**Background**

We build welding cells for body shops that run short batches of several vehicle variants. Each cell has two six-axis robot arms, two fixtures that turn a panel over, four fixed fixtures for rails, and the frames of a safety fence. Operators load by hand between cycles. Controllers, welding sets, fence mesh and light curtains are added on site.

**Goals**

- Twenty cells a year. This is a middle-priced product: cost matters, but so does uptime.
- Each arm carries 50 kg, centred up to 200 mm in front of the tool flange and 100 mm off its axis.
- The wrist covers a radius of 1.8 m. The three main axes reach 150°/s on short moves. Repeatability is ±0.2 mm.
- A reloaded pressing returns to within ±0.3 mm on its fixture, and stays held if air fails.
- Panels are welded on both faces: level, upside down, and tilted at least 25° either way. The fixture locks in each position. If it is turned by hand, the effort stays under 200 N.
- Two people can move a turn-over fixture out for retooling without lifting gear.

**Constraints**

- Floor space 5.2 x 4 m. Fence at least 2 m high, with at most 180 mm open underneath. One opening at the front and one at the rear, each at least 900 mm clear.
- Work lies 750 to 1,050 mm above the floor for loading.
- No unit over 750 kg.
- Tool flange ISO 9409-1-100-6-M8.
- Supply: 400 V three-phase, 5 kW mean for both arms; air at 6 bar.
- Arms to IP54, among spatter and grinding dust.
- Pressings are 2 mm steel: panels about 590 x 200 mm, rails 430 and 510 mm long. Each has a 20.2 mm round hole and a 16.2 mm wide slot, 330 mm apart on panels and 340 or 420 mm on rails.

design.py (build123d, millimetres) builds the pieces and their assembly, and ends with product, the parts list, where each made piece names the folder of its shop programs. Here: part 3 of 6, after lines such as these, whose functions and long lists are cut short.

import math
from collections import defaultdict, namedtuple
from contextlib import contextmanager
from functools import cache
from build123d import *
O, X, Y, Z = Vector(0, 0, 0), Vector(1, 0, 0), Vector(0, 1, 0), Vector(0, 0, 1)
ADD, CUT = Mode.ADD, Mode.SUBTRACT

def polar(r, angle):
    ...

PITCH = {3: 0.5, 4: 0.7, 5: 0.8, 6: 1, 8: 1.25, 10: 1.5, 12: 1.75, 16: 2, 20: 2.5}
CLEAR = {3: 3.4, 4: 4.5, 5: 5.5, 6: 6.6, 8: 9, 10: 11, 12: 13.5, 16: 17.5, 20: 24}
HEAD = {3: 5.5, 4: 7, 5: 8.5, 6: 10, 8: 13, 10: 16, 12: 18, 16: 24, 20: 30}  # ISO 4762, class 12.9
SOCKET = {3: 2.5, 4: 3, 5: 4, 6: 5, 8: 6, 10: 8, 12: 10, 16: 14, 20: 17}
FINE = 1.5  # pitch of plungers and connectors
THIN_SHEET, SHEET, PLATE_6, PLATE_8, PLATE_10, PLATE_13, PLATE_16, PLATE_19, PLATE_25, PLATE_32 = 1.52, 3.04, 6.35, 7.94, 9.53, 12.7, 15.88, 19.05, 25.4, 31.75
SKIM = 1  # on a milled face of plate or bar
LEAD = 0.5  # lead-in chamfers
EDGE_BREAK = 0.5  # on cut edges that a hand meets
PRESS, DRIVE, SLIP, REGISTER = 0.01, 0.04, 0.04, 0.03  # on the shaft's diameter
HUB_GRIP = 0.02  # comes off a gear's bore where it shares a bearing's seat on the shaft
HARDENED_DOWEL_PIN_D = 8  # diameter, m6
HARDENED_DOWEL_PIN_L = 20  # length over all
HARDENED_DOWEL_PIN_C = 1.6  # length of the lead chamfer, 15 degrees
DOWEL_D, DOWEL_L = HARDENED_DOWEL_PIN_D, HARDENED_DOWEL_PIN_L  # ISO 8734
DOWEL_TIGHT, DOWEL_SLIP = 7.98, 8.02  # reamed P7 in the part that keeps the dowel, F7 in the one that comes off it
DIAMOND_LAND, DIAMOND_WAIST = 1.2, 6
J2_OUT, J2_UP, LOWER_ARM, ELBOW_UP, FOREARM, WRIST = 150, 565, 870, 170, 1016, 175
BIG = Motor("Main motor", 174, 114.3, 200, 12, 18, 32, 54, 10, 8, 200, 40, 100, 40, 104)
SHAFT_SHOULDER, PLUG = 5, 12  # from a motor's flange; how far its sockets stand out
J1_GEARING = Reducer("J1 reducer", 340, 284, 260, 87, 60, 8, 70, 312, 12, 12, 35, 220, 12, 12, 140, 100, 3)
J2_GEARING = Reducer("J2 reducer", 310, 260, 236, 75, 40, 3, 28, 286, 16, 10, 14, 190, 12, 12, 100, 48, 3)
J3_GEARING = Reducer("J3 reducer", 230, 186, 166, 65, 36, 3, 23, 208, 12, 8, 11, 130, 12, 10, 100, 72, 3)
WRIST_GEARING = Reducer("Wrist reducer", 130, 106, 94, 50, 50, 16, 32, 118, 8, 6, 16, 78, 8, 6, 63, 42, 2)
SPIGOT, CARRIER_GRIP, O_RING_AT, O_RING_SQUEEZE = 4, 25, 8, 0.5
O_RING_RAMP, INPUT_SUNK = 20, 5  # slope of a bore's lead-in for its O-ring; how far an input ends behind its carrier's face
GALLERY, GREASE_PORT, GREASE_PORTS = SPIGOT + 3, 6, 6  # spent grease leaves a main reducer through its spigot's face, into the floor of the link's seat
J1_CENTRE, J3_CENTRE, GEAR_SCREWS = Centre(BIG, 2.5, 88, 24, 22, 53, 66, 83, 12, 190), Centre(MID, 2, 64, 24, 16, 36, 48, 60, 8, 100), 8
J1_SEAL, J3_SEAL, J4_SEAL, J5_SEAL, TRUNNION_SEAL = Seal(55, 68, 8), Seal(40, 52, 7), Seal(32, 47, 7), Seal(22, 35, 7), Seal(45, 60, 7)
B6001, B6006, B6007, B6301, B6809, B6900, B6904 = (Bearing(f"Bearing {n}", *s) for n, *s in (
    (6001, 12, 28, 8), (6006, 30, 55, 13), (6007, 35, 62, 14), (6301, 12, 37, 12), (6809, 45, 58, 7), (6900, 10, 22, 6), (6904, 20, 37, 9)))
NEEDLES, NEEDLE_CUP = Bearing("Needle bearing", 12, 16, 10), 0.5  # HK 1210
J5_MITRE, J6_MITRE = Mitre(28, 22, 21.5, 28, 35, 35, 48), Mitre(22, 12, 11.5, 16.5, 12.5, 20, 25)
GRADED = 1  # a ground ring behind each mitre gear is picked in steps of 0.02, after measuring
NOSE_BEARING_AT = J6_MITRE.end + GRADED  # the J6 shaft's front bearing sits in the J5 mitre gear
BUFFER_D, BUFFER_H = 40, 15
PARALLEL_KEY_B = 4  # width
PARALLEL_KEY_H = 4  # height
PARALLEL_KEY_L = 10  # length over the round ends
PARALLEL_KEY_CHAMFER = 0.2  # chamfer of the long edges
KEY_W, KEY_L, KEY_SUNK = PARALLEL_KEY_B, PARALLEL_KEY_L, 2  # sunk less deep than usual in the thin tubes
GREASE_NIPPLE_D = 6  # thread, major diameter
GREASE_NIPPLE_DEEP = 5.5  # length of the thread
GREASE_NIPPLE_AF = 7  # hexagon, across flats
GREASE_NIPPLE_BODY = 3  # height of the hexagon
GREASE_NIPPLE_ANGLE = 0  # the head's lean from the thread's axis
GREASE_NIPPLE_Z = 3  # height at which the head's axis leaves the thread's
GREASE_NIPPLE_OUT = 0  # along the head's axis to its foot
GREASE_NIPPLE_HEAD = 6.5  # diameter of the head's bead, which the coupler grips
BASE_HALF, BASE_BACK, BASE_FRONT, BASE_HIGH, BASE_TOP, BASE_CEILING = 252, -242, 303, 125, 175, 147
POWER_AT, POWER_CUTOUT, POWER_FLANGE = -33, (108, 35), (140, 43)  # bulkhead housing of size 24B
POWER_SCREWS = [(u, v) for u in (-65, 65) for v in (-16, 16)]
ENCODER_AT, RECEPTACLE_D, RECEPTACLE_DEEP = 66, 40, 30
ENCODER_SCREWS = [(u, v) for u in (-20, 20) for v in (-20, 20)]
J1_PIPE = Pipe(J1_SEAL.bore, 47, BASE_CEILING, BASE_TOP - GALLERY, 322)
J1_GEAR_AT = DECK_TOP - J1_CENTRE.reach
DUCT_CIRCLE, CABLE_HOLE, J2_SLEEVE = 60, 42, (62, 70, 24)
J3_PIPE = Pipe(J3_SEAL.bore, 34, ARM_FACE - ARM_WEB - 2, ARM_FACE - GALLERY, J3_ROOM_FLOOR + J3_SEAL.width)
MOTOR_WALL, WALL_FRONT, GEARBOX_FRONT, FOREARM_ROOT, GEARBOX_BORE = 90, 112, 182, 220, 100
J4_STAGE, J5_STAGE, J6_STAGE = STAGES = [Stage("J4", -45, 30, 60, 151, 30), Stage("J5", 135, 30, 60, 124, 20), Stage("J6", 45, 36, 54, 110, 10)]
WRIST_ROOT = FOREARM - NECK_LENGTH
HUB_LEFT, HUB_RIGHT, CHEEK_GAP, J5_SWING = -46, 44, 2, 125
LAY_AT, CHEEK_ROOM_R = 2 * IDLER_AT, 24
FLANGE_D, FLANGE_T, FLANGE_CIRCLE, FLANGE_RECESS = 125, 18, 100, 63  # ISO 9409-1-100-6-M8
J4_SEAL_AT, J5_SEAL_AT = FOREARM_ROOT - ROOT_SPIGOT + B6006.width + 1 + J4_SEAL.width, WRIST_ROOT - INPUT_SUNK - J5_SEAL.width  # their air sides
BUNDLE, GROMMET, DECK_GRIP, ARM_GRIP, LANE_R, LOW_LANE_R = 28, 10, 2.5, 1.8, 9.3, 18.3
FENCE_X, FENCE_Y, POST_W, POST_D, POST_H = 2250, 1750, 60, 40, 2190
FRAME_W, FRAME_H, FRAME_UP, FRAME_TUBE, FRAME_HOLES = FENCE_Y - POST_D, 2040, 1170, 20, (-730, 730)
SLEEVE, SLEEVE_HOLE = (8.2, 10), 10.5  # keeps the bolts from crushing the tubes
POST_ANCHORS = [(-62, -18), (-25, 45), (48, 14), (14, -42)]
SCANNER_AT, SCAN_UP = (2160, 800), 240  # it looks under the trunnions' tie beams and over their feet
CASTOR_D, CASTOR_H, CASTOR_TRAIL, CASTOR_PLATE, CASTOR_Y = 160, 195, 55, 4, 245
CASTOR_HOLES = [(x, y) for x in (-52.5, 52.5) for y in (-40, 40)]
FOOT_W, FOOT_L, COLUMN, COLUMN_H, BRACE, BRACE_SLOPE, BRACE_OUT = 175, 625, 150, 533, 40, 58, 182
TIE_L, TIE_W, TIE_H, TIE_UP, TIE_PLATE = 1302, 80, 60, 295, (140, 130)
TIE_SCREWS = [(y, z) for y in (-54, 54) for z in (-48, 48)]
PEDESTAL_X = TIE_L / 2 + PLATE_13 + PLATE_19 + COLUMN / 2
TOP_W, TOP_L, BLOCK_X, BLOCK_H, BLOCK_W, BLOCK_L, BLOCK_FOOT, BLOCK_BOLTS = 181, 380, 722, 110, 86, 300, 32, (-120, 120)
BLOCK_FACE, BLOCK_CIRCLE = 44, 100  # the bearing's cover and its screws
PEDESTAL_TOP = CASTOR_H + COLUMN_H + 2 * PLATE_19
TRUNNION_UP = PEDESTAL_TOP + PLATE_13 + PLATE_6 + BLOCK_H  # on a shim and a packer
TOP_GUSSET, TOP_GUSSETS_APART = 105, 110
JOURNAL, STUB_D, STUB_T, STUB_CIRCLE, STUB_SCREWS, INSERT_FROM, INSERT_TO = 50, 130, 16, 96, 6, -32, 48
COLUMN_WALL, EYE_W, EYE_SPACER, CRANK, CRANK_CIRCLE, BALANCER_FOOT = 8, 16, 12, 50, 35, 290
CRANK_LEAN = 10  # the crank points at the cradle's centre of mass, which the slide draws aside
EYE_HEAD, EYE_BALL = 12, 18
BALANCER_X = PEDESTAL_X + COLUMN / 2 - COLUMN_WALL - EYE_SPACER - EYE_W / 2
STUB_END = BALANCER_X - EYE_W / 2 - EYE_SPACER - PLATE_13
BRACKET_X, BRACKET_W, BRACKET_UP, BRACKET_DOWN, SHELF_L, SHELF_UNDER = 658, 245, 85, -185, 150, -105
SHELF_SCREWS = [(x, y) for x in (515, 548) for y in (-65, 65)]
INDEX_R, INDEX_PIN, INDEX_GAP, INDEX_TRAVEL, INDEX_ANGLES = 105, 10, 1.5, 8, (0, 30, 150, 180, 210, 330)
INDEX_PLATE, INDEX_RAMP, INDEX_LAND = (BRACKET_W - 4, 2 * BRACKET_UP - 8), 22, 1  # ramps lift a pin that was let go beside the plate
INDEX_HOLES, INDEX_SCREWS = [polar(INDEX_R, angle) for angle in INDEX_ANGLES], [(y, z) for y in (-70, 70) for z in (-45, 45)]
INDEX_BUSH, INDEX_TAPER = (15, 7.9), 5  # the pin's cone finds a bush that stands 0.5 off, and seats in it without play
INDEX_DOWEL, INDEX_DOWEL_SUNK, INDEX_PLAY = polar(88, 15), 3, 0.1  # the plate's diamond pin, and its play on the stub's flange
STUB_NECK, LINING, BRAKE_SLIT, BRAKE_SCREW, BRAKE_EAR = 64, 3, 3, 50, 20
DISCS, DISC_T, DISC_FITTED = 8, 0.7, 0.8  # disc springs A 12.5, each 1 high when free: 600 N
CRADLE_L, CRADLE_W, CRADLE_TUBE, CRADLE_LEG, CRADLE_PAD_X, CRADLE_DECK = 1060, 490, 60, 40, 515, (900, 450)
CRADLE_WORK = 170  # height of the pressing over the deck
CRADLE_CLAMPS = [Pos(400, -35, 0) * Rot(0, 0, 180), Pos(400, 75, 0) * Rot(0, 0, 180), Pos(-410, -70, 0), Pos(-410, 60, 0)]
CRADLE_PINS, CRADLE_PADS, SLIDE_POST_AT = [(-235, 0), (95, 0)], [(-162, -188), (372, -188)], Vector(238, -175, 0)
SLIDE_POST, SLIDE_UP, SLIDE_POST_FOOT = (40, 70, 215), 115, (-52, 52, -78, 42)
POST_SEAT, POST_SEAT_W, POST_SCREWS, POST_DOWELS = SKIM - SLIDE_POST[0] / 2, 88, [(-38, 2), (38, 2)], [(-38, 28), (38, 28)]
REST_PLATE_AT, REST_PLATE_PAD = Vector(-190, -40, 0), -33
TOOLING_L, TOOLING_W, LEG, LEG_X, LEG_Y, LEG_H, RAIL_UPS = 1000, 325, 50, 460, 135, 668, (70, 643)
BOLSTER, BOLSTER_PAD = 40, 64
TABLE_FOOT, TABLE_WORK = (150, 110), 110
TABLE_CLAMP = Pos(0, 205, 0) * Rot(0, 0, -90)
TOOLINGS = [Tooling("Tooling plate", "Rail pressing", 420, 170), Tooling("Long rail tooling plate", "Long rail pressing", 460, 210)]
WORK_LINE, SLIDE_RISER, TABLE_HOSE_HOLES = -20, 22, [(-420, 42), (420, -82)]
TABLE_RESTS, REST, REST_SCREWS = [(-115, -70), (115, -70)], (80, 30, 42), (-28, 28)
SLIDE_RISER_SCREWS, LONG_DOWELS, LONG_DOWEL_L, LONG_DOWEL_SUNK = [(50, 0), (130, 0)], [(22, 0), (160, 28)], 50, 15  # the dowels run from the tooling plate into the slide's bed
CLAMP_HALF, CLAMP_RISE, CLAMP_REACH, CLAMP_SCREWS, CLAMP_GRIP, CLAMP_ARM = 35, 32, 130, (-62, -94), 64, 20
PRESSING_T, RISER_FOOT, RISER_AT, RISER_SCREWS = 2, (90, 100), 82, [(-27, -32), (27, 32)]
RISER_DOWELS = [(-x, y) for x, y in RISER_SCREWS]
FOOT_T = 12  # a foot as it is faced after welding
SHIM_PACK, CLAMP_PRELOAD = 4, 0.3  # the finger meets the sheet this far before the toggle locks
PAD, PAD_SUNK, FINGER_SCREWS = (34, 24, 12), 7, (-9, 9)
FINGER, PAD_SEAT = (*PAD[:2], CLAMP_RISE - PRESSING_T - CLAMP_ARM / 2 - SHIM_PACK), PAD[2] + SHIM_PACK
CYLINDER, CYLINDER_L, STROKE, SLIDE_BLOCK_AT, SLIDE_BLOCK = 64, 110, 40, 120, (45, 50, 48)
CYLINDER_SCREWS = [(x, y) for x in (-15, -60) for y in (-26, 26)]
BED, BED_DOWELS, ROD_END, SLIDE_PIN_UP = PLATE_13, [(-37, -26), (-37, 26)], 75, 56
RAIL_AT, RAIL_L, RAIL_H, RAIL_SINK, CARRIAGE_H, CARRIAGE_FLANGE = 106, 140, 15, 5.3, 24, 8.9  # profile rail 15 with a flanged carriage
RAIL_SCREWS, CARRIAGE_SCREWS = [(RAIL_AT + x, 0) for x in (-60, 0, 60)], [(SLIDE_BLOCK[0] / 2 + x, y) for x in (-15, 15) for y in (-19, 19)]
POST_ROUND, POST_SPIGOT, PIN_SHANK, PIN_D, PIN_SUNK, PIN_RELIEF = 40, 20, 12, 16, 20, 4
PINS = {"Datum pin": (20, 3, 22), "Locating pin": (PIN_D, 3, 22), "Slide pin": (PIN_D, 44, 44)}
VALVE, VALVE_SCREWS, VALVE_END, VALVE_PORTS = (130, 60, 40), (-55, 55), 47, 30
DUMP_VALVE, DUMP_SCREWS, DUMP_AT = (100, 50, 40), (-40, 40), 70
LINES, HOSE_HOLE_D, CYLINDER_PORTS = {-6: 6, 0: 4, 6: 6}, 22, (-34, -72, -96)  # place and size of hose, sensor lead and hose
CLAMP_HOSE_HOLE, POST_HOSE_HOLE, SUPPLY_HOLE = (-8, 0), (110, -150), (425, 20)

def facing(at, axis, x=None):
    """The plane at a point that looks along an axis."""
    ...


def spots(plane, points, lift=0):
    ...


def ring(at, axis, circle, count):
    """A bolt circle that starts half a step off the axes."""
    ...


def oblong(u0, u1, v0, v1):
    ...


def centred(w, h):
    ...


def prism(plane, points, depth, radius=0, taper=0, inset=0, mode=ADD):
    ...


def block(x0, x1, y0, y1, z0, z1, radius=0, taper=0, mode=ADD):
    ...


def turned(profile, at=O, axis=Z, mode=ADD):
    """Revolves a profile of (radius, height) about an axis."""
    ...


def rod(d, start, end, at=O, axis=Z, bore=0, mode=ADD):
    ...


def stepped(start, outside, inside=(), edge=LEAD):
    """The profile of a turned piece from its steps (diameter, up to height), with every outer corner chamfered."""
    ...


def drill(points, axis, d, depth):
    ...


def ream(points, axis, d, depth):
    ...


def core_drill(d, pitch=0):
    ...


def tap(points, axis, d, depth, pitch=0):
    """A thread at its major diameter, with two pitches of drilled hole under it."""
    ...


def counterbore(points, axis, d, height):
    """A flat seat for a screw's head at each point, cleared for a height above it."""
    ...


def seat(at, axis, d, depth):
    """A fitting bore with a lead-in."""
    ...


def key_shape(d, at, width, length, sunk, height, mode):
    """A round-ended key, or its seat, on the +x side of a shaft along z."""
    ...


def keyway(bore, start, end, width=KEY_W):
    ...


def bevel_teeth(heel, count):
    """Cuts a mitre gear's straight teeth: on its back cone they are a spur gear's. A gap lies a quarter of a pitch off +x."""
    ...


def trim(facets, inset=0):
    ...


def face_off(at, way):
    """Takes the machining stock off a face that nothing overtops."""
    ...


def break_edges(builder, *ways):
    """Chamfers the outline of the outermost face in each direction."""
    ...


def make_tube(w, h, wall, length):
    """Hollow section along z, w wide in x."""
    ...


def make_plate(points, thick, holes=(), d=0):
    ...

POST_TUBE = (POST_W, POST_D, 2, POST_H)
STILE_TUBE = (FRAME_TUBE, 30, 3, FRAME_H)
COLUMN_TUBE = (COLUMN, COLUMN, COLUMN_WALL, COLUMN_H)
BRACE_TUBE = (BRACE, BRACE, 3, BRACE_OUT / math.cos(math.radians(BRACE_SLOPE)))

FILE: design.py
# Pieces that are a plain length of tube: width, height, wall, length
TUBES = {"Tie beam": (TIE_W, TIE_H, 5, TIE_L),
         "Cradle beam": (CRADLE_TUBE, CRADLE_TUBE, 3, CRADLE_L),
         "Cradle cross beam": (CRADLE_TUBE, CRADLE_TUBE, 3, CRADLE_W - 2 * CRADLE_TUBE),
         "Cradle leg": (50, 50, 3, CRADLE_LEG),
         "Table leg": (LEG, LEG, 4, LEG_H),
         "Table rail": (LEG, LEG, 4, 2 * LEG_X - LEG),
         "Table cross rail": (LEG, LEG, 4, 2 * LEG_Y - LEG),
         "Bolster rail": (BOLSTER, BOLSTER, 4, TOOLING_L - 20),
         "Bolster cross rail": (BOLSTER, BOLSTER, 4, 2 * LEG_Y - BOLSTER)}
POST_FOOT = [(-76, -32), (-2, -32), (-2, -56), (30, -56), (36, -26), (36, -2), (62, -2), (62, 30), (-9, 30), (-9, 59), (-41, 59), (-41, -4), (-76, -4)]
# Pieces that are a plain cut from plate: outline, thickness, holes and their size
PLATES = {"Post foot": (POST_FOOT, PLATE_16, POST_ANCHORS, 12),
          "Tie plate": (centred(*TIE_PLATE), PLATE_13, TIE_SCREWS, 12),
          "Bearing shim": (centred(BLOCK_W, BLOCK_L + 36), PLATE_13, [(0, y) for y in BLOCK_BOLTS], 20),
          "Bearing packer": (centred(BLOCK_W, BLOCK_L), PLATE_6, [(0, y) for y in BLOCK_BOLTS], 20),
          "Top gusset": ([(0, 0), (TOP_GUSSET, 0), (TOP_GUSSET, 8), (8, TOP_GUSSET), (0, TOP_GUSSET)], PLATE_10),
          "Riser shim": (oblong(-70, 170, -40, 40), SHEET, CYLINDER_SCREWS + LONG_DOWELS, CLEAR[8]),
          "Post shim": (oblong(-SLIDE_POST[1] - 2, -2, -42, 42), SHEET, CYLINDER_SCREWS + BED_DOWELS, CLEAR[8]),
          "Rest shim": (centred(*REST[:2]), SHEET, [(x, 0) for x in REST_SCREWS], CLEAR[8]),
          "Bracket shelf": (oblong(BRACKET_X - PLATE_19 - SHELF_L, BRACKET_X - PLATE_19, -BRACKET_W / 2, BRACKET_W / 2), PLATE_19, SHELF_SCREWS, 14),
          "Bracket gusset": ([(0, 0), (130, 0), (130, 8), (8, 162), (0, 162)], PLATE_13),
          "Cradle foot": (centred(110, 110), PLATE_6),
          "Tooling pad": (centred(140, 60), PLATE_10),
          "Table foot": (centred(*TABLE_FOOT), PLATE_13, [(-55, 0), (55, 0)], CLEAR[12]),
          "Bolster pad": (centred(110, BOLSTER_PAD), PLATE_13),
          "Slide end plate": (oblong(-38, 38, 0, 70), PLATE_8, [(0, CYLINDER / 2)], 24),
          "Slide guide": (oblong(9, SLIDE_BLOCK_AT - 4, 0, 30), PLATE_10)}


def make_post():
    with BuildPart() as post:
        add(make_tube(*POST_TUBE))
        middle = FRAME_UP - PLATE_16 - POST_H / 2
        drill([(0, POST_D / 2, middle + z) for z in FRAME_HOLES], Y, SLEEVE_HOLE, POST_D + 1)
    return post.part


def make_fence_stile():
    with BuildPart() as stile:
        add(make_tube(*STILE_TUBE))
        drill([(FRAME_TUBE / 2, 0, z) for z in FRAME_HOLES], X, SLEEVE_HOLE, FRAME_TUBE + 1)
    return stile.part


def make_fence_rail():
    """Solid, so that a push of 300 N at its middle bends it by 11, where tube would give 18"""
    with BuildPart() as rail:
        Box(FRAME_TUBE, FRAME_TUBE, FRAME_W - 2 * FRAME_TUBE)
    return rail.part


def make_column():
    """The hole takes the gas spring's foot; in the right column the tie pad covers it"""
    with BuildPart() as column:
        add(make_tube(*COLUMN_TUBE))
        drill([(-COLUMN / 2, 0, BALANCER_FOOT - CASTOR_H - PLATE_19 - COLUMN_H / 2)], -X, CLEAR[12], COLUMN_WALL + 1)
    return column.part


def make_brace():
    w, h, wall, length = BRACE_TUBE
    with BuildPart() as brace:
        add(make_tube(w, h, wall, length + 100))
        trim([(-Z * length / 2, (-Z).rotate(Axis.Y, BRACE_SLOPE - 90)), (Z * length / 2, Z.rotate(Axis.Y, BRACE_SLOPE))])
    return brace.part


def placed(places, points):
    return [((place * Pos(*p)).position.X, (place * Pos(*p)).position.Y) for place in places for p in points]


def on_work_line(x):
    return [(-x, WORK_LINE), (x, WORK_LINE)]


def riser_holes(clamps, holes):
    return placed([clamp * Pos(RISER_AT, 0, 0) for clamp in clamps], holes)


def slide_places(tooling):
    return [Pos(x, y, 0) * Rot(0, 0, turn) for (x, y), turn in zip(on_work_line(tooling.slide), (0, 180))]


FEET = {"Riser foot": (centred(*RISER_FOOT), RISER_SCREWS, RISER_DOWELS), "Slide post foot": (oblong(*SLIDE_POST_FOOT), POST_SCREWS, POST_DOWELS)}
TOP_PLATE = (centred(TOP_W, TOP_L), PLATE_19, {16: [(BLOCK_X - PEDESTAL_X, y) for y in BLOCK_BOLTS]}, {})
CRANK_SIDE = [(24, -CRANK - 16), (27, -14), (27, 14), (12, 28)]
VALVE_HOLES = [(x, 0) for x in VALVE_SCREWS] + [(x, DUMP_AT) for x in DUMP_SCREWS]

# Plates that are cut and then drilled: outline, thickness, tapped holes by thread, plain and reamed holes by size, a window, a fine pitch
DRILLED = {"Pedestal foot": (centred(FOOT_W, FOOT_L), PLATE_19, {10: placed([Pos(0, y, 0) for y in (-CASTOR_Y, CASTOR_Y)], CASTOR_HOLES)}, {}, {}, centred(120, 100)),
           "Pedestal top": TOP_PLATE,
           "Slotted pedestal top": (*TOP_PLATE, {}, placed([Pos(BALANCER_X - PEDESTAL_X, 0, 0)], centred(34, 2 * CRANK + 10))),
           "Balancer crank": (CRANK_SIDE + [(-x, y) for x, y in CRANK_SIDE[::-1]], PLATE_13, {12: [polar(CRANK, CRANK_LEAN - 90)]}, {CLEAR[8]: [(p.X, p.Y) for p in ring(O, Z, CRANK_CIRCLE, STUB_SCREWS)]}),
           "Tie pad": (centred(*TIE_PLATE), PLATE_19, {10: TIE_SCREWS}, {}),
           "Plunger bracket": ([(INDEX_R - 40, PEDESTAL_TOP - TRUNNION_UP), (INDEX_R + 50, PEDESTAL_TOP - TRUNNION_UP), (INDEX_R + 14, 16), (INDEX_R - 16, 16)],
                               PLATE_10, {16: [(INDEX_R, 0)]}, {}, {}, (), FINE),
           "Cradle pad": (oblong(CRADLE_PAD_X - 55, CRADLE_PAD_X + 50, -110, 110), PLATE_19, {12: SHELF_SCREWS}, {}),
           "Cradle deck": (centred(*CRADLE_DECK), PLATE_13, {8: riser_holes(CRADLE_CLAMPS, RISER_SCREWS) + placed([Pos(SLIDE_POST_AT)], POST_SCREWS), 6: VALVE_HOLES},
                           {HOSE_HOLE_D: placed(CRADLE_CLAMPS, [CLAMP_HOSE_HOLE]) + [POST_HOSE_HOLE, SUPPLY_HOLE]},
                           {POST_SPIGOT: CRADLE_PINS, DOWEL_TIGHT: riser_holes(CRADLE_CLAMPS, RISER_DOWELS) + placed([Pos(SLIDE_POST_AT)], POST_DOWELS)}),
           **{tooling.plate: (centred(TOOLING_L, TOOLING_W), PLATE_19,
                              {8: riser_holes([TABLE_CLAMP], RISER_SCREWS) + [(x + u, y) for x, y in TABLE_RESTS for u in REST_SCREWS] + placed(slide_places(tooling), SLIDE_RISER_SCREWS),
                               6: VALVE_HOLES},
                              {HOSE_HOLE_D: TABLE_HOSE_HOLES, 16: centred(2 * LEG_X - 40, 200)},
                              {POST_SPIGOT: on_work_line(tooling.pin), DOWEL_TIGHT: riser_holes([TABLE_CLAMP], RISER_DOWELS) + placed(slide_places(tooling), LONG_DOWELS)})
              for tooling in TOOLINGS}}


def make_drilled_plate(points, thick, tapped, plain, reamed=None, window=(), pitch=0):
    with BuildPart() as plate:
        add(make_plate(points, thick))
        if window:
            prism(Plane.XY, window, thick, 12, mode=CUT)
        for d, holes in tapped.items():
            tap(spots(Plane.XY, holes, thick), Z, d, thick + 2 * PITCH[d], pitch)
        for d, holes in plain.items():
            drill(spots(Plane.XY, holes, thick), Z, d, thick + 1)
        for d, holes in (reamed or {}).items():
            ream(spots(Plane.XY, holes, thick), Z, d, thick + 1)
    return plate.part


def make_open_plate(*sizes):
    """A drilled plate whose edges lie open to the hand."""
    with BuildPart() as plate:
        add(make_drilled_plate(*sizes))
        led_in = plate.faces().filter_by(GeomType.CONE).edges()
        chamfer([edge for edge in plate.faces().filter_by(Plane.XY).edges() if edge not in led_in], EDGE_BREAK)
    return plate.part


def bracket_plate_blank():
    return make_plate(oblong(-BRACKET_W / 2, BRACKET_W / 2, BRACKET_DOWN, BRACKET_UP), PLATE_19, [(0, 0)], JOURNAL - 2 * SKIM)


def make_bracket_plate():
    with BuildPart() as plate:
        add(bracket_plate_blank())
        break_edges(plate, Z, -Z)
        seat(Z * PLATE_19, Z, JOURNAL, PLATE_19 + 1)
        drill(ring(Z * PLATE_19, Z, STUB_CIRCLE, STUB_SCREWS), Z, CLEAR[10], PLATE_19 + 1)
        drill(spots(Plane.XY, INDEX_SCREWS, PLATE_19), Z, CLEAR[6], PLATE_19 + 1)
        ream([(*INDEX_DOWEL, PLATE_19)], Z, DOWEL_TIGHT, DOWEL_L / 2 + INDEX_DOWEL_SUNK + 0.5)
    return plate.part


def index_plate_blank():
    return make_plate(centred(*INDEX_PLATE), PLATE_8, [(0, 0)], STUB_D - 2 * SKIM)


def make_index_plate():
    """The stub shaft's flange centres it, and a diamond pin takes its torque."""
    with BuildPart() as plate:
        add(index_plate_blank())
        seat(Z * PLATE_8, Z, STUB_D, PLATE_8 + 1)
        ream(spots(Plane.XY, INDEX_HOLES, PLATE_8), Z, INDEX_BUSH[0] - HUB_GRIP, PLATE_8 + 1)
        ream([(*INDEX_DOWEL, PLATE_8)], Z, DOWEL_SLIP, PLATE_8 + 1)
        tap(spots(Plane.XY, INDEX_SCREWS, PLATE_8), Z, 6, PLATE_8 + 2)
        trim([((0, side * INDEX_PLATE[1] / 2, INDEX_LAND), Z.rotate(Axis.X, -side * INDEX_RAMP)) for side in (-1, 1)])
    return plate.part


def stub_shaft_profile():
    middle = BLOCK_X - BRACKET_X
    return stepped(-PLATE_19 - 2, [(JOURNAL - REGISTER, 0), (STUB_D - INDEX_PLAY, STUB_T), (STUB_NECK, middle + INSERT_FROM), (JOURNAL + PRESS, STUB_END - BRACKET_X)], edge=1)


def make_stub_shaft():
    """The left one takes the crank; air and 24 V reach the cradle through the right one"""
    end = Z * (STUB_END - BRACKET_X)
    with BuildPart() as shaft:
        turned(stub_shaft_profile())
        drill([end], Z, core_drill(16, FINE), end.Z + PLATE_19 + 3)
        tap([end], Z, 16, 25, FINE)
        tap(ring(end, Z, CRANK_CIRCLE, STUB_SCREWS), Z, 8, 15)
        tap(ring(Z * STUB_T, Z, STUB_CIRCLE, STUB_SCREWS), Z, 10, STUB_T + 3)
    return shaft.part


def make_brake_collar():
    """Its thin back is its hinge, and its foot stands on the plummer block's"""
    back, front, foot = -STUB_NECK / 2 - LINING - 5, BRAKE_SCREW + 9, BLOCK_FOOT - BLOCK_H + 0.3
    with BuildPart() as collar:
        add(make_plate([(back, foot), (front, foot), (front, BRAKE_EAR), (41, BRAKE_EAR), (41, 36), (24, 52), (-24, 52), (back, 36)], PLATE_13, [(0, 0)], STUB_NECK + 2 * LINING))
        block(0, front, -BRAKE_SLIT / 2, BRAKE_SLIT / 2, 0, PLATE_13, mode=CUT)
        drill([(BRAKE_SCREW, BRAKE_EAR, PLATE_13 / 2)], Y, CLEAR[6], BRAKE_EAR - 1)
        tap([(BRAKE_SCREW, BRAKE_EAR, PLATE_13 / 2)], Y, 6, BRAKE_EAR + 17)
    return collar.part


def make_clamp_riser(work, stock=0):
    """Carries a clamp on its back edge and a rest pad on its nose. With stock it is the blank."""
    back, nose, top = CLAMP_HALF, CLAMP_REACH + 20, work - PAD_SEAT
    side = [(back, FOOT_T), (115, FOOT_T), (115, top - 58), (nose, top - 18), (nose, top + SKIM + 2), (back, top + SKIM + 2)]
    with BuildPart() as riser:
        add(make_plate(side, PLATE_19))
        face_off(Y * (top + stock), Y)
        if not stock:
            tap([(back, work + CLAMP_RISE + z, PLATE_19 / 2) for z in CLAMP_SCREWS], -X, 8, 19)
            tap([(CLAMP_REACH + x, top, PLATE_19 / 2) for x in FINGER_SCREWS], Y, 6, 15)
    return riser.part


def make_foot(points, screws, dowels):
    """Faced, drilled and reamed from below once its upright is welded on."""
    with BuildPart() as foot:
        add(make_plate(points, FOOT_T))
        drill(spots(Plane.XY, screws), -Z, CLEAR[8], FOOT_T + 1)
        ream(spots(Plane.XY, dowels), -Z, DOWEL_SLIP, FOOT_T + 1)
    return foot.part


def make_rest_plate(stock=0):
    """Carries a rest pad on its top edge. With stock it is the blank."""
    top, front = CRADLE_WORK - PAD_SEAT + stock, REST_PLATE_PAD + PAD[0] / 2
    with BuildPart() as plate:
        add(make_plate([(-50, 0), (50, 0), (50, 25), (front, CRADLE_WORK - PAD_SEAT - 6), (front, top + 2), (-50, top + 2)], PLATE_13))
        face_off(Y * top, Y)
        if not stock:
            tap([(REST_PLATE_PAD + x, top, PLATE_13 / 2) for x in FINGER_SCREWS], Y, 6, 15)
    return plate.part


def make_rest_pad():
    """Hardened, and ground on both faces"""
    with BuildPart() as pad:
        prism(Plane.XY, centred(*PAD[:2]), PAD[2])
        drill([(x, 0, PAD[2]) for x in FINGER_SCREWS], Z, CLEAR[6], PAD[2] + 1)
        counterbore([(x, 0, PAD[2] - PAD_SUNK) for x in FINGER_SCREWS], Z, 10.5, PAD_SUNK)
    return pad.part


def make_clamp_finger():
    with BuildPart() as finger:
        prism(Plane.XY, centred(*FINGER[:2]), FINGER[2])
        tap([(x, 0, FINGER[2]) for x in FINGER_SCREWS], Z, 6, FINGER[2] + 2)
    return finger.part


def pin_post_profile(work):
    return stepped(-10, [(POST_SPIGOT - REGISTER, 0), (POST_ROUND, work)])


def make_pin_post(work):
    with BuildPart() as post:
        turned(pin_post_profile(work))
        ream([Z * work], Z, PIN_SHANK, PIN_SUNK + 2)
        tap([-Z * 10], -Z, 10, 28)
    return post.part


def locating_pin_profile(d, land, length):
    """Above its land a pin is relieved, so that a tilted sheet doesn't wedge."""
    r, relieved = (PIN_SHANK + DRIVE) / 2, (d / 2 - (length - land) * math.tan(math.radians(PIN_RELIEF)), length)
    return [(0, -PIN_SUNK), (r - LEAD, -PIN_SUNK), (r, 1.5 - PIN_SUNK), (r, 0), (d / 2, 0), (d / 2, land), *[relieved] * (length > land), (2, length + 18), (0, length + 18)]


def make_locating_pin(d, land, length):
    with BuildPart() as pin:
        turned(locating_pin_profile(d, land, length))
    return pin.part


def make_rest_block():
    with BuildPart() as rest:
        prism(Plane.XY, centred(*REST[:2]), REST[2])
        drill([(x, 0, REST[2]) for x in REST_SCREWS], Z, CLEAR[8], REST[2] + 1)
    return rest.part


def make_slide_block():
    length, width, height = SLIDE_BLOCK
    with BuildPart() as slide:
        block(0, length, -width / 2, width / 2, 0, height)
        tap([Z * (CYLINDER / 2 - CARRIAGE_H)], -X, 10, 18)
        ream([(length, 0, SLIDE_PIN_UP - CARRIAGE_H)], X, PIN_SHANK, PIN_SUNK + 1)
        drill(spots(Plane.XY, CARRIAGE_SCREWS, height), Z, CLEAR[5], height + 1)
    return slide.part


def make_slide_bed():
    """Its holes are made from below, once guides and end plate are welded on."""
    with BuildPart() as bed:
        add(make_plate(oblong(-75, 178, -42, 42), BED))
        tap(spots(Plane.XY, RAIL_SCREWS), -Z, 4, BED + 2 * PITCH[4])
        drill(spots(Plane.XY, CYLINDER_SCREWS), -Z, CLEAR[6], BED + 1)
        ream(spots(Plane.XY, BED_DOWELS + LONG_DOWELS), -Z, DOWEL_SLIP, BED + 1)
    return bed.part


def make_slide_riser():
    with BuildPart() as riser:
        block(-70, 170, -40, 40, 0, SLIDE_RISER)
        tap(spots(Plane.XY, CYLINDER_SCREWS, SLIDE_RISER), Z, 6, 16)
        ream(spots(Plane.XY, LONG_DOWELS, SLIDE_RISER), Z, DOWEL_SLIP, SLIDE_RISER + 1)
        drill(spots(Plane.XY, SLIDE_RISER_SCREWS, SLIDE_RISER), Z, CLEAR[8], SLIDE_RISER + 1)
        counterbore(spots(Plane.XY, SLIDE_RISER_SCREWS, FOOT_T), Z, 15, SLIDE_RISER - FOOT_T)
    return riser.part


def make_slide_post():
    thick, width, height = SLIDE_POST
    with BuildPart() as post:
        block(-thick / 2, thick / 2, -width - 2, -2, FOOT_T, height)
        block(-thick, POST_SEAT, -width - 4, 0, SLIDE_UP - POST_SEAT_W / 2, SLIDE_UP + POST_SEAT_W / 2, mode=CUT)
        tap([(POST_SEAT, u, SLIDE_UP + v) for u, v in CYLINDER_SCREWS], -X, 6, 16)
        ream([(POST_SEAT, u, SLIDE_UP + v) for u, v in BED_DOWELS], -X, DOWEL_TIGHT, DOWEL_L / 2 + 1)
    return post.part


# ======== Bought parts
def make_screw(d, length):
    head = HEAD[d] / 2
    with BuildPart() as screw:
        turned([(0, -length), (d / 2, -length), (d / 2, 0), (head, 0), (head, d), (0, d)])
        prism(Plane.XY.offset(d), [polar(SOCKET[d] / math.sqrt(3), a) for a in range(0, 360, 60)], -0.55 * d, mode=CUT)
    return screw.part


def make_ring(bore, outside, length):
    with BuildPart() as piece:
        rod(outside, 0, length, bore=bore)
    return piece.part


def make_hardened_dowel_pin_pin(length=HARDENED_DOWEL_PIN_L):
    with BuildPart() as pin:
        with Locations((0, 0, HARDENED_DOWEL_PIN_C)):
            Cylinder(HARDENED_DOWEL_PIN_D / 2, length - HARDENED_DOWEL_PIN_C, align=(Align.CENTER, Align.CENTER, Align.MIN))
        fillet(pin.edges().sort_by(Axis.Z)[-1], 0.08 * HARDENED_DOWEL_PIN_D)  # the end that is struck
        Cone(HARDENED_DOWEL_PIN_D / 2 - HARDENED_DOWEL_PIN_C * math.tan(math.radians(15)), HARDENED_DOWEL_PIN_D / 2, HARDENED_DOWEL_PIN_C, align=(Align.CENTER, Align.CENTER, Align.MIN))  # the lead
    return pin.part


def make_diamond_pin():
    """Clocks a part that a spigot centres: its head bears on two lands, and is relieved along x, toward the spigot."""
    r, land = DOWEL_D / 2, DIAMOND_LAND / 2
    with BuildPart() as pin:
        turned(stepped(-DOWEL_L / 2, [(DOWEL_D, DOWEL_L / 2)]))
        for side in (-1, 1):
            prism(Plane.XY, [(side * x, y) for x, y in ((land, r), (DIAMOND_WAIST / 2, 0), (land, -r), (DOWEL_D, -r), (DOWEL_D, r))], DOWEL_L / 2, mode=CUT)
    return pin.part


def cable_holes(lanes):
    for d, radius, angle in lanes:
        with Locations(polar(radius, angle)):
            Hole(d / 2)


def make_cable_grommet(outside, lanes):
    """Squeezed by its bore, it grips and seals each cable in a hole of its own."""
    with BuildPart() as grommet:
        rod(outside, 0, GROMMET)
        cable_holes(lanes)
    return grommet.part


def make_cable_clamp(clamp, lanes, origin=O):
    first = Plane(on_harness(origin + clamp.at.origin))
    across = Plane(O, clamp.at.x_dir, first.z_dir)
    turn = across.x_dir.get_signed_angle(first.x_dir, across.z_dir)
    with BuildPart() as body:
        prism(Plane.XZ.offset(-clamp.height / 2), centred(clamp.length, clamp.width), clamp.height, 4)
        for x in (-clamp.spacing / 2, clamp.spacing / 2):
            rod(CLEAR[6], -clamp.height, clamp.height, X * x, Y, mode=CUT)
        cable_holes([lane._replace(angle=lane.angle + turn) for lane in lanes])
    return body.part


def make_shaft_seal(seal, dust_lip=False):
    """Its air side lies on z = 0, and its lips are drawn as they sit on the shaft."""
    r, outside, w = seal.bore / 2, seal.outside / 2, seal.width
    heel = [(r + 1.5, 1.4), (r, 0.7), (r, 0.3)] * dust_lip
    with BuildPart() as piece:
        turned([(outside - LEAD, 0), (outside, LEAD), (outside, w - LEAD), (outside - LEAD, w), (outside - 1.8, w), (outside - 1.8, 2), (r + 2.6, 2), (r + 2.6, w - 0.4),
                (r + 1.6, w - 0.4), (r, w - 2), (r, w - 2.3), (r + 1.5, 2), *heel, (r + 1.5, 0)])
    return piece.part


def make_plug(d, length, socket):
    """Headless."""
    with BuildPart() as plug:
        turned(stepped(-length, [(d, 0)]))
        prism(Plane.XY, [polar(socket / math.sqrt(3), a) for a in range(0, 360, 60)], -length / 2, mode=CUT)
    return plug.part


def make_needle_bearing(cup):
    race = NEEDLES.outside - 2 * NEEDLE_CUP
    with BuildPart() as piece:
        if cup:
            turned(stepped(0, [(NEEDLES.outside, NEEDLES.width)], [(NEEDLES.bore + 0.6, NEEDLES.width)], 0.1))
            rod(race, NEEDLE_CUP, NEEDLES.width - NEEDLE_CUP, mode=CUT)
        else:
            rod(race - SLIP / 2, NEEDLE_CUP + 0.1, NEEDLES.width - NEEDLE_CUP - 0.1, bore=NEEDLES.bore + PRESS)
    return piece.part


def make_v_ring():
    r = J2_SLEEVE[1] / 2
    with BuildPart() as seal:
        turned([(r, -9), (r + 5, -9), (r + 5, -4.5), (r + 2, -3.5), (r + 5.5, -0.3), (r + 5, 0.3), (r, -2.5)])
    return seal.part


def make_hexagon(flats, length, thread, stud=0):
    """A nut, or with a stud a standoff."""
    with BuildPart() as piece:
        prism(Plane.XY, [polar(flats / math.sqrt(3), a) for a in range(0, 360, 60)], length)
        rod(thread, 2 if stud else 0, length, mode=CUT)
        if stud:
            rod(thread, -stud, 0)
    return piece.part


def make_race(bearing, outer):
    between = bearing.bore + 0.32 * (bearing.outside - bearing.bore)
    gap, width = 0.02 * outer, bearing.width
    r, row, face = between / 2 + gap, (between + bearing.outside) / 4 + gap, (bearing.outside if outer else bearing.bore) / 2
    with BuildPart() as race:
        turned([(face, 0), (r, 0), (r, width / 3 - gap), (row, width / 3 - gap), (row, 2 * width / 3 + gap), (r, 2 * width / 3 + gap), (r, width), (face, width)])
    return race.part


def make_parallel_key_key():
    with BuildPart() as key:
        with BuildSketch():
            SlotOverall(PARALLEL_KEY_L, PARALLEL_KEY_B)
        extrude(amount=PARALLEL_KEY_H)
        chamfer(key.faces().sort_by(Axis.Z)[0].edges() + key.faces().sort_by(Axis.Z)[-1].edges(), PARALLEL_KEY_CHAMFER)
    return key.part


def o_ring_bore(gearing):
    return gearing.pilot - 2 * (gearing.cord - O_RING_SQUEEZE)


def make_o_ring(bore, cord):
    with BuildPart() as seal:
        Torus((bore + cord) / 2, cord / 2)
    return seal.part


def make_mitre(gear):
    """A straight bevel gear, which always thrusts away from its apex."""
    def across(at, depth):
        return at * (1 + depth * math.sqrt(2) / gear.teeth), at * (1 - depth * math.sqrt(2) / gear.teeth)
    r, toe, back = (gear.bore - HUB_GRIP) / 2, across(gear.toe, -1.35), gear.heel + 3
    collar, front = [(gear.hub / 2, back)], [(r - 1.5, gear.seat - 2), (r + 3, gear.seat - 2)]
    if gear is J5_MITRE:  # a collar for its own bearing, and a seat for the J6 shaft's
        shoulder, floor, bore = gear.end - B6007.width - GRADED, NOSE_BEARING_AT + B6001.width, (B6001.outside + REGISTER) / 2
        collar = [(21, back), (21, shoulder), (gear.hub / 2, shoulder)]
        front = [(r - 1.5, floor), (bore, floor), (bore, NOSE_BEARING_AT + LEAD), (bore + LEAD, NOSE_BEARING_AT), (toe[0], NOSE_BEARING_AT)]
    with BuildPart() as mitre:  # a lip stops on the shaft's end
        turned([(r, gear.seat), (r - 1.5, gear.seat), *front, toe, across(gear.toe, 1), across(gear.heel, 1), (gear.heel - 3, back), *collar, (gear.hub / 2, gear.end), (r, gear.end)])
        bevel_teeth(gear.heel, gear.teeth)
        keyway(gear.bore, 0, gear.end)
    return mitre.part


def power_socket(motor):
    return Vector(motor.cap / 2 + 9, 0, -motor.length - PLUG)


def encoder_socket(motor):
    return Vector(0, -motor.cap / 2 - PLUG, -motor.length - motor.cap_length / 2)


def brake_span(motor):
    return 6 - motor.length, 6 - motor.length + motor.brake


def make_stator(motor):
    back, front = brake_span(motor)
    with BuildPart() as stator:
        prism(Plane.XY, centred(motor.square, motor.square), -motor.flange, motor.square / 9)
        prism(Plane.XY, [polar((motor.square - 6) / 2 / math.cos(math.pi / 8), a + 22.5) for a in range(0, 360, 45)], -motor.length)
        rod(motor.pilot - SLIP, 0, SPIGOT)
        rod(14, 0, PLUG, power_socket(motor))
        rod(motor.rotor + 1, front + 8, -motor.flange - 4, mode=CUT)
        rod(motor.rotor + 16, back, front, mode=CUT)
        rod(motor.shaft + 8.1, -motor.length, SPIGOT, mode=CUT)
        with Locations(*ring(O, Z, motor.circle, 4)):
            Hole(CLEAR[motor.screw] / 2)
    return stator.part


def make_rotor(motor):
    with BuildPart() as rotor:
        turned(stepped(-motor.length - 10, [(motor.shaft + 8, brake_span(motor)[1] + 8.1), (motor.rotor, -motor.flange - 4.1), (motor.shaft + 8, SHAFT_SHOULDER), (motor.shaft - SLIP / 2, motor.reach)]))
        key_shape(motor.shaft, (motor.reach + SHAFT_SHOULDER) / 2, motor.key, motor.reach - 10, 2, 2 + min(motor.key / 2, 3), ADD)
        rod(motor.end_screw, motor.reach - 2.5 * motor.end_screw, motor.reach, mode=CUT)
    return rotor.part


def make_brake(motor):
    with BuildPart() as brake:
        rod(motor.rotor + 16, *brake_span(motor), bore=motor.shaft + 9)
    return brake.part


def make_encoder(motor):
    with BuildPart() as encoder:
        turned(stepped(-motor.length - motor.cap_length, [(motor.cap, -motor.length)], edge=3))
        rod(12, 0, PLUG + 3, encoder_socket(motor), Y)
        rod(motor.shaft + 9, -motor.length - 11, 0, mode=CUT)
    return encoder.part


def carrier_profile(g, gap=0):
    r, rib = g.carrier / 2 + gap, g.carrier / 2 + g.case / 80 + gap
    return [(0, -g.deep - gap), (r, -g.deep - gap), (r, 10 - g.deep - gap), (rib, 10 - g.deep - gap), (rib, gap - 16), (r, gap - 16), (r, 0), (0, 0)]


def input_profile(g, back, front, gap=0):
    r, middle = g.sleeve / 2 + gap, -g.length / 2
    return [(0, back), (r, back), (r, middle - 8 - gap), (r + 3, middle - 8 - gap), (r + 3, middle + 8 + gap), (r, middle + 8 + gap), (r, front), (0, front)]


def grease_ports(g):
    if g is not WRIST_GEARING:
        with Locations(*ring(O, Z, g.spigot - 2 * GREASE_PORT, GREASE_PORTS)):
            Hole(GREASE_PORT / 2)


def make_reducer_case(g):
    grooves = [-g.back - O_RING_AT] + [O_RING_AT / 2 - g.front] * (g is WRIST_GEARING)
    with BuildPart() as case:
        rod(g.case, -g.back, -g.front)
        rod(g.pilot - REGISTER, 4 - g.length, -min(g.front, 8))
        for groove in grooves:
            rod(g.case, groove - 0.7 * g.cord, groove + 0.7 * g.cord, bore=o_ring_bore(g), mode=CUT)
        if g is WRIST_GEARING:  # a bridge behind the carrier steadies the input
            block(2 - g.pilot / 2, g.pilot / 2 - 2, -5, 5, -g.length - 2.5, -g.back - 12)
            rod(g.sleeve + 10, -g.length - 2.5, -g.length)
        turned(carrier_profile(g, 0.05), mode=CUT)
        turned(input_profile(g, -g.length - 3, 0, 0.05), mode=CUT)
        grease_ports(g)
        heads = ring(Z * (g.case_grip - g.back), Z, g.case_circle, g.case_count)
        with Locations(*heads):
            Hole(CLEAR[g.case_screw] / 2)
        counterbore(heads, Z, HEAD[g.case_screw] + 1.5, g.back)
    return case.part


def make_reducer_carrier(g, tapped=True):
    """Those of J4 and J5 are screwed through from behind."""
    pipe = {J1_GEARING: J1_PIPE, J3_GEARING: J3_PIPE}.get(g)
    with BuildPart() as carrier:
        turned(carrier_profile(g))
        rod(g.spigot - REGISTER, 0, SPIGOT)
        turned(input_profile(g, -g.length, SPIGOT, 0.05), mode=CUT)
        if pipe:  # closes round it, so that grease can't pass the gears by
            rod(g.sleeve + 2, 1 - INPUT_SUNK, SPIGOT, bore=pipe.d + 0.5)
        grease_ports(g)
        counterbore([X * g.circle / 2], -Z, DOWEL_SLIP, DOWEL_L / 2)
        if tapped:
            counterbore(ring(O, Z, g.circle, g.count), -Z, g.screw, 2.4 * g.screw)
        else:
            heads = ring(-Z * CARRIER_GRIP, Z, g.circle, g.count)
            with Locations(*heads):
                Hole(CLEAR[g.screw] / 2)
            counterbore(heads, -Z, HEAD[g.screw] + 1, g.length)
    return carrier.part


def make_reducer_input(axis):
    """The input gear that turns a reducer's crank shafts."""
    g = {"J1": J1_GEARING, "J2": J2_GEARING, "J3": J3_GEARING}.get(axis, WRIST_GEARING)
    with BuildPart() as gear:
        back = BASE_TOP - J1_GEAR_AT if axis == "J1" else -g.length
        turned(input_profile(g, back, -INPUT_SUNK))
        if axis in ("J1", "J3"):
            stage, pipe = (J1_CENTRE, J1_PIPE) if axis == "J1" else (J3_CENTRE, J3_PIPE)
            rod(stage.pilot - PRESS, back - 8, back)
            rod(pipe.d + 3, -150, 0, mode=CUT)
            counterbore(ring(Z * back, Z, stage.circle, GEAR_SCREWS), Z, 6, 12)
        elif axis in ("J5", "J6"):
            mitre, apex, way = (J5_MITRE, HUB_RIGHT, -1) if axis == "J5" else (J6_MITRE, LAY_AT + FLANGE_T - WRIST, 1)
            shoulder = mitre.end + GRADED
            rod(mitre.bore + PRESS, mitre.seat + 0.5, shoulder, Z * apex, Z * way)
            rod(mitre.hub, shoulder, shoulder + 10, Z * apex, Z * way)
            key_shape(mitre.bore, apex + way * (mitre.seat + mitre.end) / 2, KEY_W, KEY_L, KEY_SUNK, KEY_W, CUT)
        else:
            bore, key = {"J2": (BIG.shaft, BIG.key), "J4": (J4_STAGE.shaft, KEY_W)}[axis]
            rod(bore, -g.length, 0, mode=CUT)
            keyway(bore, -g.length, -INPUT_SUNK - 12, key)
            if axis == "J4":
                rod(J5_SEAL.outside, J5_SEAL_AT - WRIST_ROOT, 0, mode=CUT)
    return gear.part


def make_buffer():
    with BuildPart() as buffer:
        turned(stepped(-13, [(8, 0), (BUFFER_D, BUFFER_H)]))
    return buffer.part


def make_grease_nipple_nipple():
    lean = math.radians(GREASE_NIPPLE_ANGLE)
    along = (math.sin(lean), 0, math.cos(lean))
    with BuildPart() as nipple:
        Cylinder(GREASE_NIPPLE_D / 2, GREASE_NIPPLE_DEEP, align=(Align.CENTER, Align.CENTER, Align.MAX))
        chamfer(nipple.edges().group_by(Axis.Z)[0], 0.6)
        with BuildSketch():
            RegularPolygon(GREASE_NIPPLE_AF / 2, 6, major_radius=False, rotation=30)  # a flat faces +x
        extrude(amount=GREASE_NIPPLE_BODY)
        with BuildSketch(Plane(origin=(0, 0, GREASE_NIPPLE_Z), x_dir=(along[2], 0, -along[0]), z_dir=(0, -1, 0))):  # half the head
            f = GREASE_NIPPLE_OUT
            Polygon((0, 0), (3, 0), (3, f), (2.45, f + 1.4), (2.45, f + 2.8), (GREASE_NIPPLE_HEAD / 2, f + 3.8), (GREASE_NIPPLE_HEAD / 2, f + 4.9), (1.6, f + 7.5), (0, f + 7.5), align=None)
        revolve(axis=Axis((0, 0, GREASE_NIPPLE_Z), along))
        with Locations(Plane(origin=(0, 0, GREASE_NIPPLE_Z), x_dir=(along[2], 0, -along[0]), z_dir=along).offset(GREASE_NIPPLE_OUT + 7.5)):
            Cylinder(1, 1, mode=Mode.SUBTRACT)
            with Locations((0, 0, -0.9)):
                Sphere(0.9)  # the ball that closes it
        with Locations((0, 0, -GREASE_NIPPLE_DEEP)):
            Cylinder(1.25, GREASE_NIPPLE_DEEP + GREASE_NIPPLE_Z, align=(Align.CENTER, Align.CENTER, Align.MIN), mode=Mode.SUBTRACT)
    return nipple.part


def make_power_receptacle():
    with BuildPart() as receptacle:
        prism(Plane.XY, centred(*POWER_FLANGE), 6, 4)
        prism(Plane.XY, centred(120, POWER_FLANGE[1]), 28, 4)
        prism(Plane.XY, centred(*POWER_CUTOUT), -RECEPTACLE_DEEP, 2, inset=0.5)
        prism(Plane.XY.offset(14), centred(*POWER_CUTOUT), 14, 2, mode=CUT)
        with Locations(*POWER_SCREWS):
            Hole(CLEAR[4] / 2)
    return receptacle.part


def make_encoder_receptacle():
    with BuildPart() as receptacle:
        prism(Plane.XY, centred(52, 52), 6, 4)
        rod(RECEPTACLE_D, -RECEPTACLE_DEEP, 24)
        rod(RECEPTACLE_D - 6, 10, 24, mode=CUT)
        with Locations(*ENCODER_SCREWS):
            Hole(CLEAR[4] / 2)
    return receptacle.part


def make_panel_connector():
    with BuildPart() as receptacle:
        rod(16, MOTOR_WALL - WALL_FRONT, 5)
        prism(Plane.XY, [polar(11.5, a) for a in range(0, 360, 60)], 5)
        rod(12, 5, 16, bore=8.5)
    return receptacle.part


def make_union_rotor():
    with BuildPart() as rotor:
        turned(stepped(MOTOR_WALL - WALL_FRONT, [(16, 12), (24, 26)]))
        prism(Plane.XY, [polar(11.5, a) for a in range(0, 360, 60)], 5)
    return rotor.part


UNION_FOOT, UNION_EAR = BLOCK_X + BLOCK_FACE - STUB_END, 9


def make_union_housing():
    """An ear holds it to the plummer block."""
    ear = -Y * BLOCK_CIRCLE / 2
    with BuildPart() as housing:
        turned(stepped(6, [(44, 36)], edge=2))
        block(-7, 7, ear.Y - 7, 0, 6, UNION_EAR, 3)
        rod(12, UNION_FOOT, 6, ear)
        rod(CLEAR[6], UNION_FOOT, UNION_EAR, ear, mode=CUT)
        turned(stepped(0, [(16.1, 11.95), (24.1, 26.05)]), mode=CUT)
        rod(18, 30, 36, mode=CUT)  # socket of the cell's hose and lead
    return housing.part


def make_brake_lining():
    with BuildPart() as lining:
        rod(STUB_NECK + 2 * LINING - SLIP, 0, PLATE_13, bore=STUB_NECK)
        block(0, STUB_NECK, -BRAKE_SLIT / 2, BRAKE_SLIT / 2, 0, PLATE_13, mode=CUT)
    return lining.part

def make_disc_springs():
    with BuildPart() as stack:
        for k in range(DISCS):
            low, high, z = *(6.25, 3.1)[::-1 if k % 2 else 1], k * DISC_FITTED
            flat = (high - low) / 10
            turned([(low, z), (low + flat, z), (high, z + DISC_FITTED - DISC_T), (high, z + DISC_FITTED), (high - flat, z + DISC_FITTED), (low, z + DISC_T)])
    return stack.part


def make_earth_lug():
    with BuildPart() as lug:
        rod(12, 0, 1, bore=6.4)
        block(5, 10, -2, 2, 0, 1)
        rod(4, 0, 12, X * 8)
    return lug.part


def make_gas_spring(barrel):
    """Barrel or rod, from the middle of its rod end."""
    with BuildPart() as half:
        rod(32, -EYE_HEAD / 2, EYE_HEAD / 2, O, X, EYE_BALL)
        if barrel:
            turned(stepped(10, [(14, 40), (28, 375)]))
            rod(14.1, 50, 375, mode=CUT)
        else:
            rod(14, -340, -10)
    return half.part


def make_flanged_box(size, ears, screw):
    """A bought case with two ears 6 thick: the battery box, a valve."""
    with BuildPart() as box:
        prism(Plane.XY, centred(size[0], size[1]), 6, 3)
        prism(Plane.XY, centred(2 * ears[1] - 16, size[1]), size[2], 3)
        with Locations(*((x, 0) for x in ears)):
            Hole(CLEAR[screw] / 2)
    return box.part


def make_post_cap():
    with BuildPart() as cap:
        prism(Plane.XY, centred(POST_W, POST_D), 4, 3)
        prism(Plane.XY, centred(POST_W, POST_D), -14, 1, inset=POST_TUBE[2])
    return cap.part


def make_laser_scanner():
    """On its floor stand, with its back to the fence."""
    with BuildPart() as scanner:
        prism(Plane.XY, centred(110, 140), 6, 4)
        with Locations(*centred(86, 116)):
            Hole(CLEAR[8] / 2)
        block(30, 48, -35, 35, 0, SCAN_UP - 60)
        block(-50, 50, -50, 50, SCAN_UP - 100, SCAN_UP - 20, 10)
        rod(84, SCAN_UP - 21, SCAN_UP + 20)
        rod(96, SCAN_UP + 19, SCAN_UP + 45)
    return scanner.part


CASTOR_AXLE = Vector(CASTOR_TRAIL, 0, CASTOR_D / 2 - CASTOR_H)


def make_castor_fork():
    with BuildPart() as fork:
        prism(Plane.XZ.offset(-29), [(-43, -18), (50, -18), (80, -105), (72, -132), (42, -134), (-43, -40)], 58, 8)
        block(-60, 100, -25, 25, -150, -24, mode=CUT)
        rod(86, -19, 0)
        prism(Plane.XY, centred(140, 110), -CASTOR_PLATE, 10)
        rod(12, -30, 30, CASTOR_AXLE, Y)
        with Locations(*CASTOR_HOLES):
            Hole(CLEAR[10] / 2, CASTOR_PLATE)
    return fork.part


def make_castor_wheel():
    r = CASTOR_D / 2
    half = [(6.05, 24.8), (16, 24.8), (20, 12), (r - 20, 12), (r - 16, 22), (r - 5, 22), (r, 16)]
    with BuildPart() as wheel:
        turned(half + [(u, -v) for u, v in half[::-1]], CASTOR_AXLE, Y)
    return wheel.part


def insert_profile(gap=0):
    r = 34 + gap
    return [(JOURNAL / 2, INSERT_FROM), (r, INSERT_FROM), (r, -14 - gap), (r + 16, -14 - gap), (r + 16, 14 + gap), (r, 14 + gap), (r, INSERT_TO), (JOURNAL / 2, INSERT_TO)]


def make_plummer_block():
    with BuildPart() as housing:
        block(-BLOCK_W / 2, BLOCK_W / 2, -BLOCK_L / 2, BLOCK_L / 2, -BLOCK_H, BLOCK_FOOT - BLOCK_H, 10)
        prism(Plane.YZ.offset(-28), [(-100, -BLOCK_H + 5), (100, -BLOCK_H + 5), (84, -8), (-84, -8)], 56)
        turned(stepped(INSERT_FROM, [(170, 34), (124, BLOCK_FACE)], edge=4), O, X)
        for at in spots(Plane.YZ, [polar(BLOCK_CIRCLE / 2, angle) for angle in range(0, 360, 60)], BLOCK_FACE):
            add(make_screw(6, 2).moved(facing(at, X).location))
        rod(6, -14, 0, (BLOCK_FACE, 0, -BLOCK_CIRCLE / 2), X, mode=CUT)
        rod(8, 80, 92, O, Z.rotate(Axis.X, 45))  # grease nipple
        turned(insert_profile(0.05), O, X, CUT)
        rod(JOURNAL + 2, -60, 60, O, X, mode=CUT)
        with Locations(*((0, y) for y in BLOCK_BOLTS)):
            Hole(10)
    return housing.part


def make_plummer_bearing():
    with BuildPart() as insert:
        turned(insert_profile(), O, X)
    return insert.part


def make_plunger_body():
    with BuildPart() as body:
        rod(16, 0, PLATE_10)
        prism(Plane.XY.offset(PLATE_10), [polar(11, a) for a in range(0, 360, 60)], 24)
        rod(INDEX_PIN, 0, 50, mode=CUT)
    return body.part


def index_cone(depth):
    """The radius of pin and bush at a depth under the index plate's face."""
    return (INDEX_PIN - SLIP) / 2 - (depth + LEAD) * math.tan(math.radians(INDEX_TAPER))


def make_plunger_pin():
    """Its knob stays clear of the body, so that the spring seats the cone."""
    tip = INDEX_TRAVEL - INDEX_GAP
    with BuildPart() as pin:
        shank = stepped(0, [(INDEX_PIN - SLIP, PLATE_10 + 24.8), (18, PLATE_10 + 38), (31, PLATE_10 + 48)], edge=1)[2:-1]
        turned([(0, -INDEX_TRAVEL), (index_cone(tip) - 0.3, -INDEX_TRAVEL), (index_cone(tip - 0.3), 0.3 - INDEX_TRAVEL), (index_cone(-LEAD), LEAD - INDEX_GAP), *shank])
    return pin.part


def make_index_bush():
    d, length = INDEX_BUSH
    with BuildPart() as bush:
        turned([(index_cone(0), 0), (index_cone(length), -length), (d / 2 - 0.3, -length), (d / 2, 1 - length), (d / 2, 0)])
    return bush.part


def make_power_clamp(drop):
    """Toggle head and flat air cylinder, hanging from the arm's pivot."""
    with BuildPart() as clamp:
        prism(Plane.XZ.offset(-23), [(-CLAMP_HALF, -115), (CLAMP_HALF, -115), (CLAMP_HALF, 12), (16, 30), (-20, 30), (-CLAMP_HALF, 5)], 46)
        block(-CLAMP_HALF, CLAMP_HALF - 4, -25, 25, 14 - drop, -115, 16)
        block(-CLAMP_HALF, CLAMP_HALF - 3, -27, 27, -drop, 14 - drop, 5)
        rod(20.1, -30, 30, O, Y, mode=CUT)
        for z in CLAMP_SCREWS:
            rod(CLEAR[8], -50, 50, Z * z, X, mode=CUT)
            rod(15, -50, CLAMP_HALF - CLAMP_GRIP, Z * z, X, mode=CUT)
    return clamp.part


def make_clamp_arm():
    half = [(-16, 23.2), (-16, 35), (56, 35), (80, 12), (CLAMP_REACH + 20, 12)]
    with BuildPart() as arm:
        prism(Plane.XY.offset(-CLAMP_ARM / 2), [(44, 23.2), *half, *((x, -y) for x, y in half[::-1]), (44, -23.2)], CLAMP_ARM)
        rod(20, -38, 38, O, Y)
        with Locations(*((CLAMP_REACH + x, 0) for x in FINGER_SCREWS)):
            Hole(CLEAR[6] / 2)
    return arm.part


def make_shim_pack():
    return make_plate(centred(*FINGER[:2]), SHIM_PACK, [(x, 0) for x in FINGER_SCREWS], CLEAR[6])


def make_slide_cylinder():
    axis = Z * CYLINDER / 2
    with BuildPart() as cylinder:
        prism(Plane.YZ, oblong(-CYLINDER / 2, CYLINDER / 2, 0, CYLINDER), -CYLINDER_L)
        rod(40.1, -32 - STROKE, -20, axis, X, mode=CUT)
        rod(16.1, -21, 0, axis, X, mode=CUT)
        for y in (-10, 10):  # sensor slots
            block(-CYLINDER_L, 0, y - 3, y + 3, CYLINDER - 5, CYLINDER, mode=CUT)
        with Locations(*CYLINDER_SCREWS):
            Hole(CLEAR[6] / 2)
    return cylinder.part


def make_piston_rod():
    with BuildPart() as piston:
        turned(stepped(-32, [(40, -20), (16, ROD_END), (10, ROD_END + 15)]), Z * CYLINDER / 2, X)
    return piston.part


def make_floating_joint():
    length = SLIDE_BLOCK_AT - ROD_END
    with BuildPart() as joint:
        turned(stepped(0, [(28, length - 12), (14, length), (10, length + 15)], edge=1))
        rod(10, 0, 18, mode=CUT)
    return joint.part


def rail_section(play=0):
    half = [(7.5 + play, 0), (7.5 + play, 6.8), (5.5 + play, 8.7), (5.5 + play, 10.2), (7.5 + play, 12), (7.5 + play, RAIL_H + play)]
    return half + [(-y, z) for y, z in half[::-1]]


def make_profile_rail():
    with BuildPart() as rail:
        prism(Plane.YZ.offset(RAIL_AT - RAIL_L / 2), rail_section(), RAIL_L)
        with Locations(*spots(Plane.XY, RAIL_SCREWS, RAIL_H)):
            CounterBoreHole(CLEAR[4] / 2, 7.5 / 2, RAIL_SINK)
    return rail.part


def make_carriage():
    middle = SLIDE_BLOCK[0] / 2
    with BuildPart() as carriage:
        block(middle - 30.7, middle + 30.7, -16, 16, 4.3, CARRIAGE_H - 1)
        block(middle - 19.7, middle + 19.7, -23.5, 23.5, CARRIAGE_H - CARRIAGE_FLANGE, CARRIAGE_H)
        prism(Plane.YZ.offset(-20), rail_section(0.02), 80, mode=CUT)
        with Locations(*CARRIAGE_SCREWS):
            Hole(5 / 2)
    return carriage.part


def pin_holes(datum, slot):
    """A pressing's round hole."""
    with BuildSketch() as holes:
        with Locations(datum):
            Circle(PINS["Datum pin"][0] / 2 + 0.1)
        with Locations(slot):
            SlotOverall(PIN_D + 4, PIN_D + 0.2)
    extrude(holes.sketch, 200, mode=CUT)


SLIDE_TAB = 205  # from a slide's cylinder to the flange that its pin enters


def make_rail_pressing(tooling):
    """The customer's part on a table."""
    end, edge, top, rest = tooling.slide - SLIDE_TAB, WORK_LINE - 25, TABLE_WORK + PRESSING_T, SHEET + REST[2]
    with BuildPart() as pressing:
        block(-end, end, edge, 88, TABLE_WORK, top)
        for x in (-end, end - PRESSING_T):
            block(x, x + PRESSING_T, WORK_LINE - 18, WORK_LINE + 18, 78, top)
        for x, y in TABLE_RESTS:
            block(x - 15, x + 15, edge, edge + PRESSING_T, rest, top)
            block(x - 15, x + 15, y - 8, edge, rest, rest + PRESSING_T)
        rod(PIN_D + 0.6, -300, 300, (0, WORK_LINE, SLIDE_RISER + SHEET + BED + SLIDE_PIN_UP), X, mode=CUT)
        pin_holes(*on_work_line(tooling.pin))
    return pressing.part


def make_panel_pressing():
    """The customer's part in a cradle."""
    pin = SLIDE_POST_AT + Vector(POST_SEAT - SHEET - BED - SLIDE_PIN_UP, SLIDE_TAB, SLIDE_UP)
    edge = [(-298, -95), (-40, -100), (20, -50), (288, -60), (288, 98), (20, 60), (-40, 95), (-298, 85)]
    with BuildPart() as pressing:
        prism(Plane.XY.offset(CRADLE_WORK), edge, PRESSING_T, 12)
        block(pin.X - 18, pin.X + 18, pin.Y, pin.Y + PRESSING_T, pin.Z - 16, CRADLE_WORK)
        rod(PIN_D + 0.6, -5, 5, pin, Y, mode=CUT)
        with Locations((-105, -8)):
            Hole(42)
        pin_holes(*CRADLE_PINS)
    return pressing.part
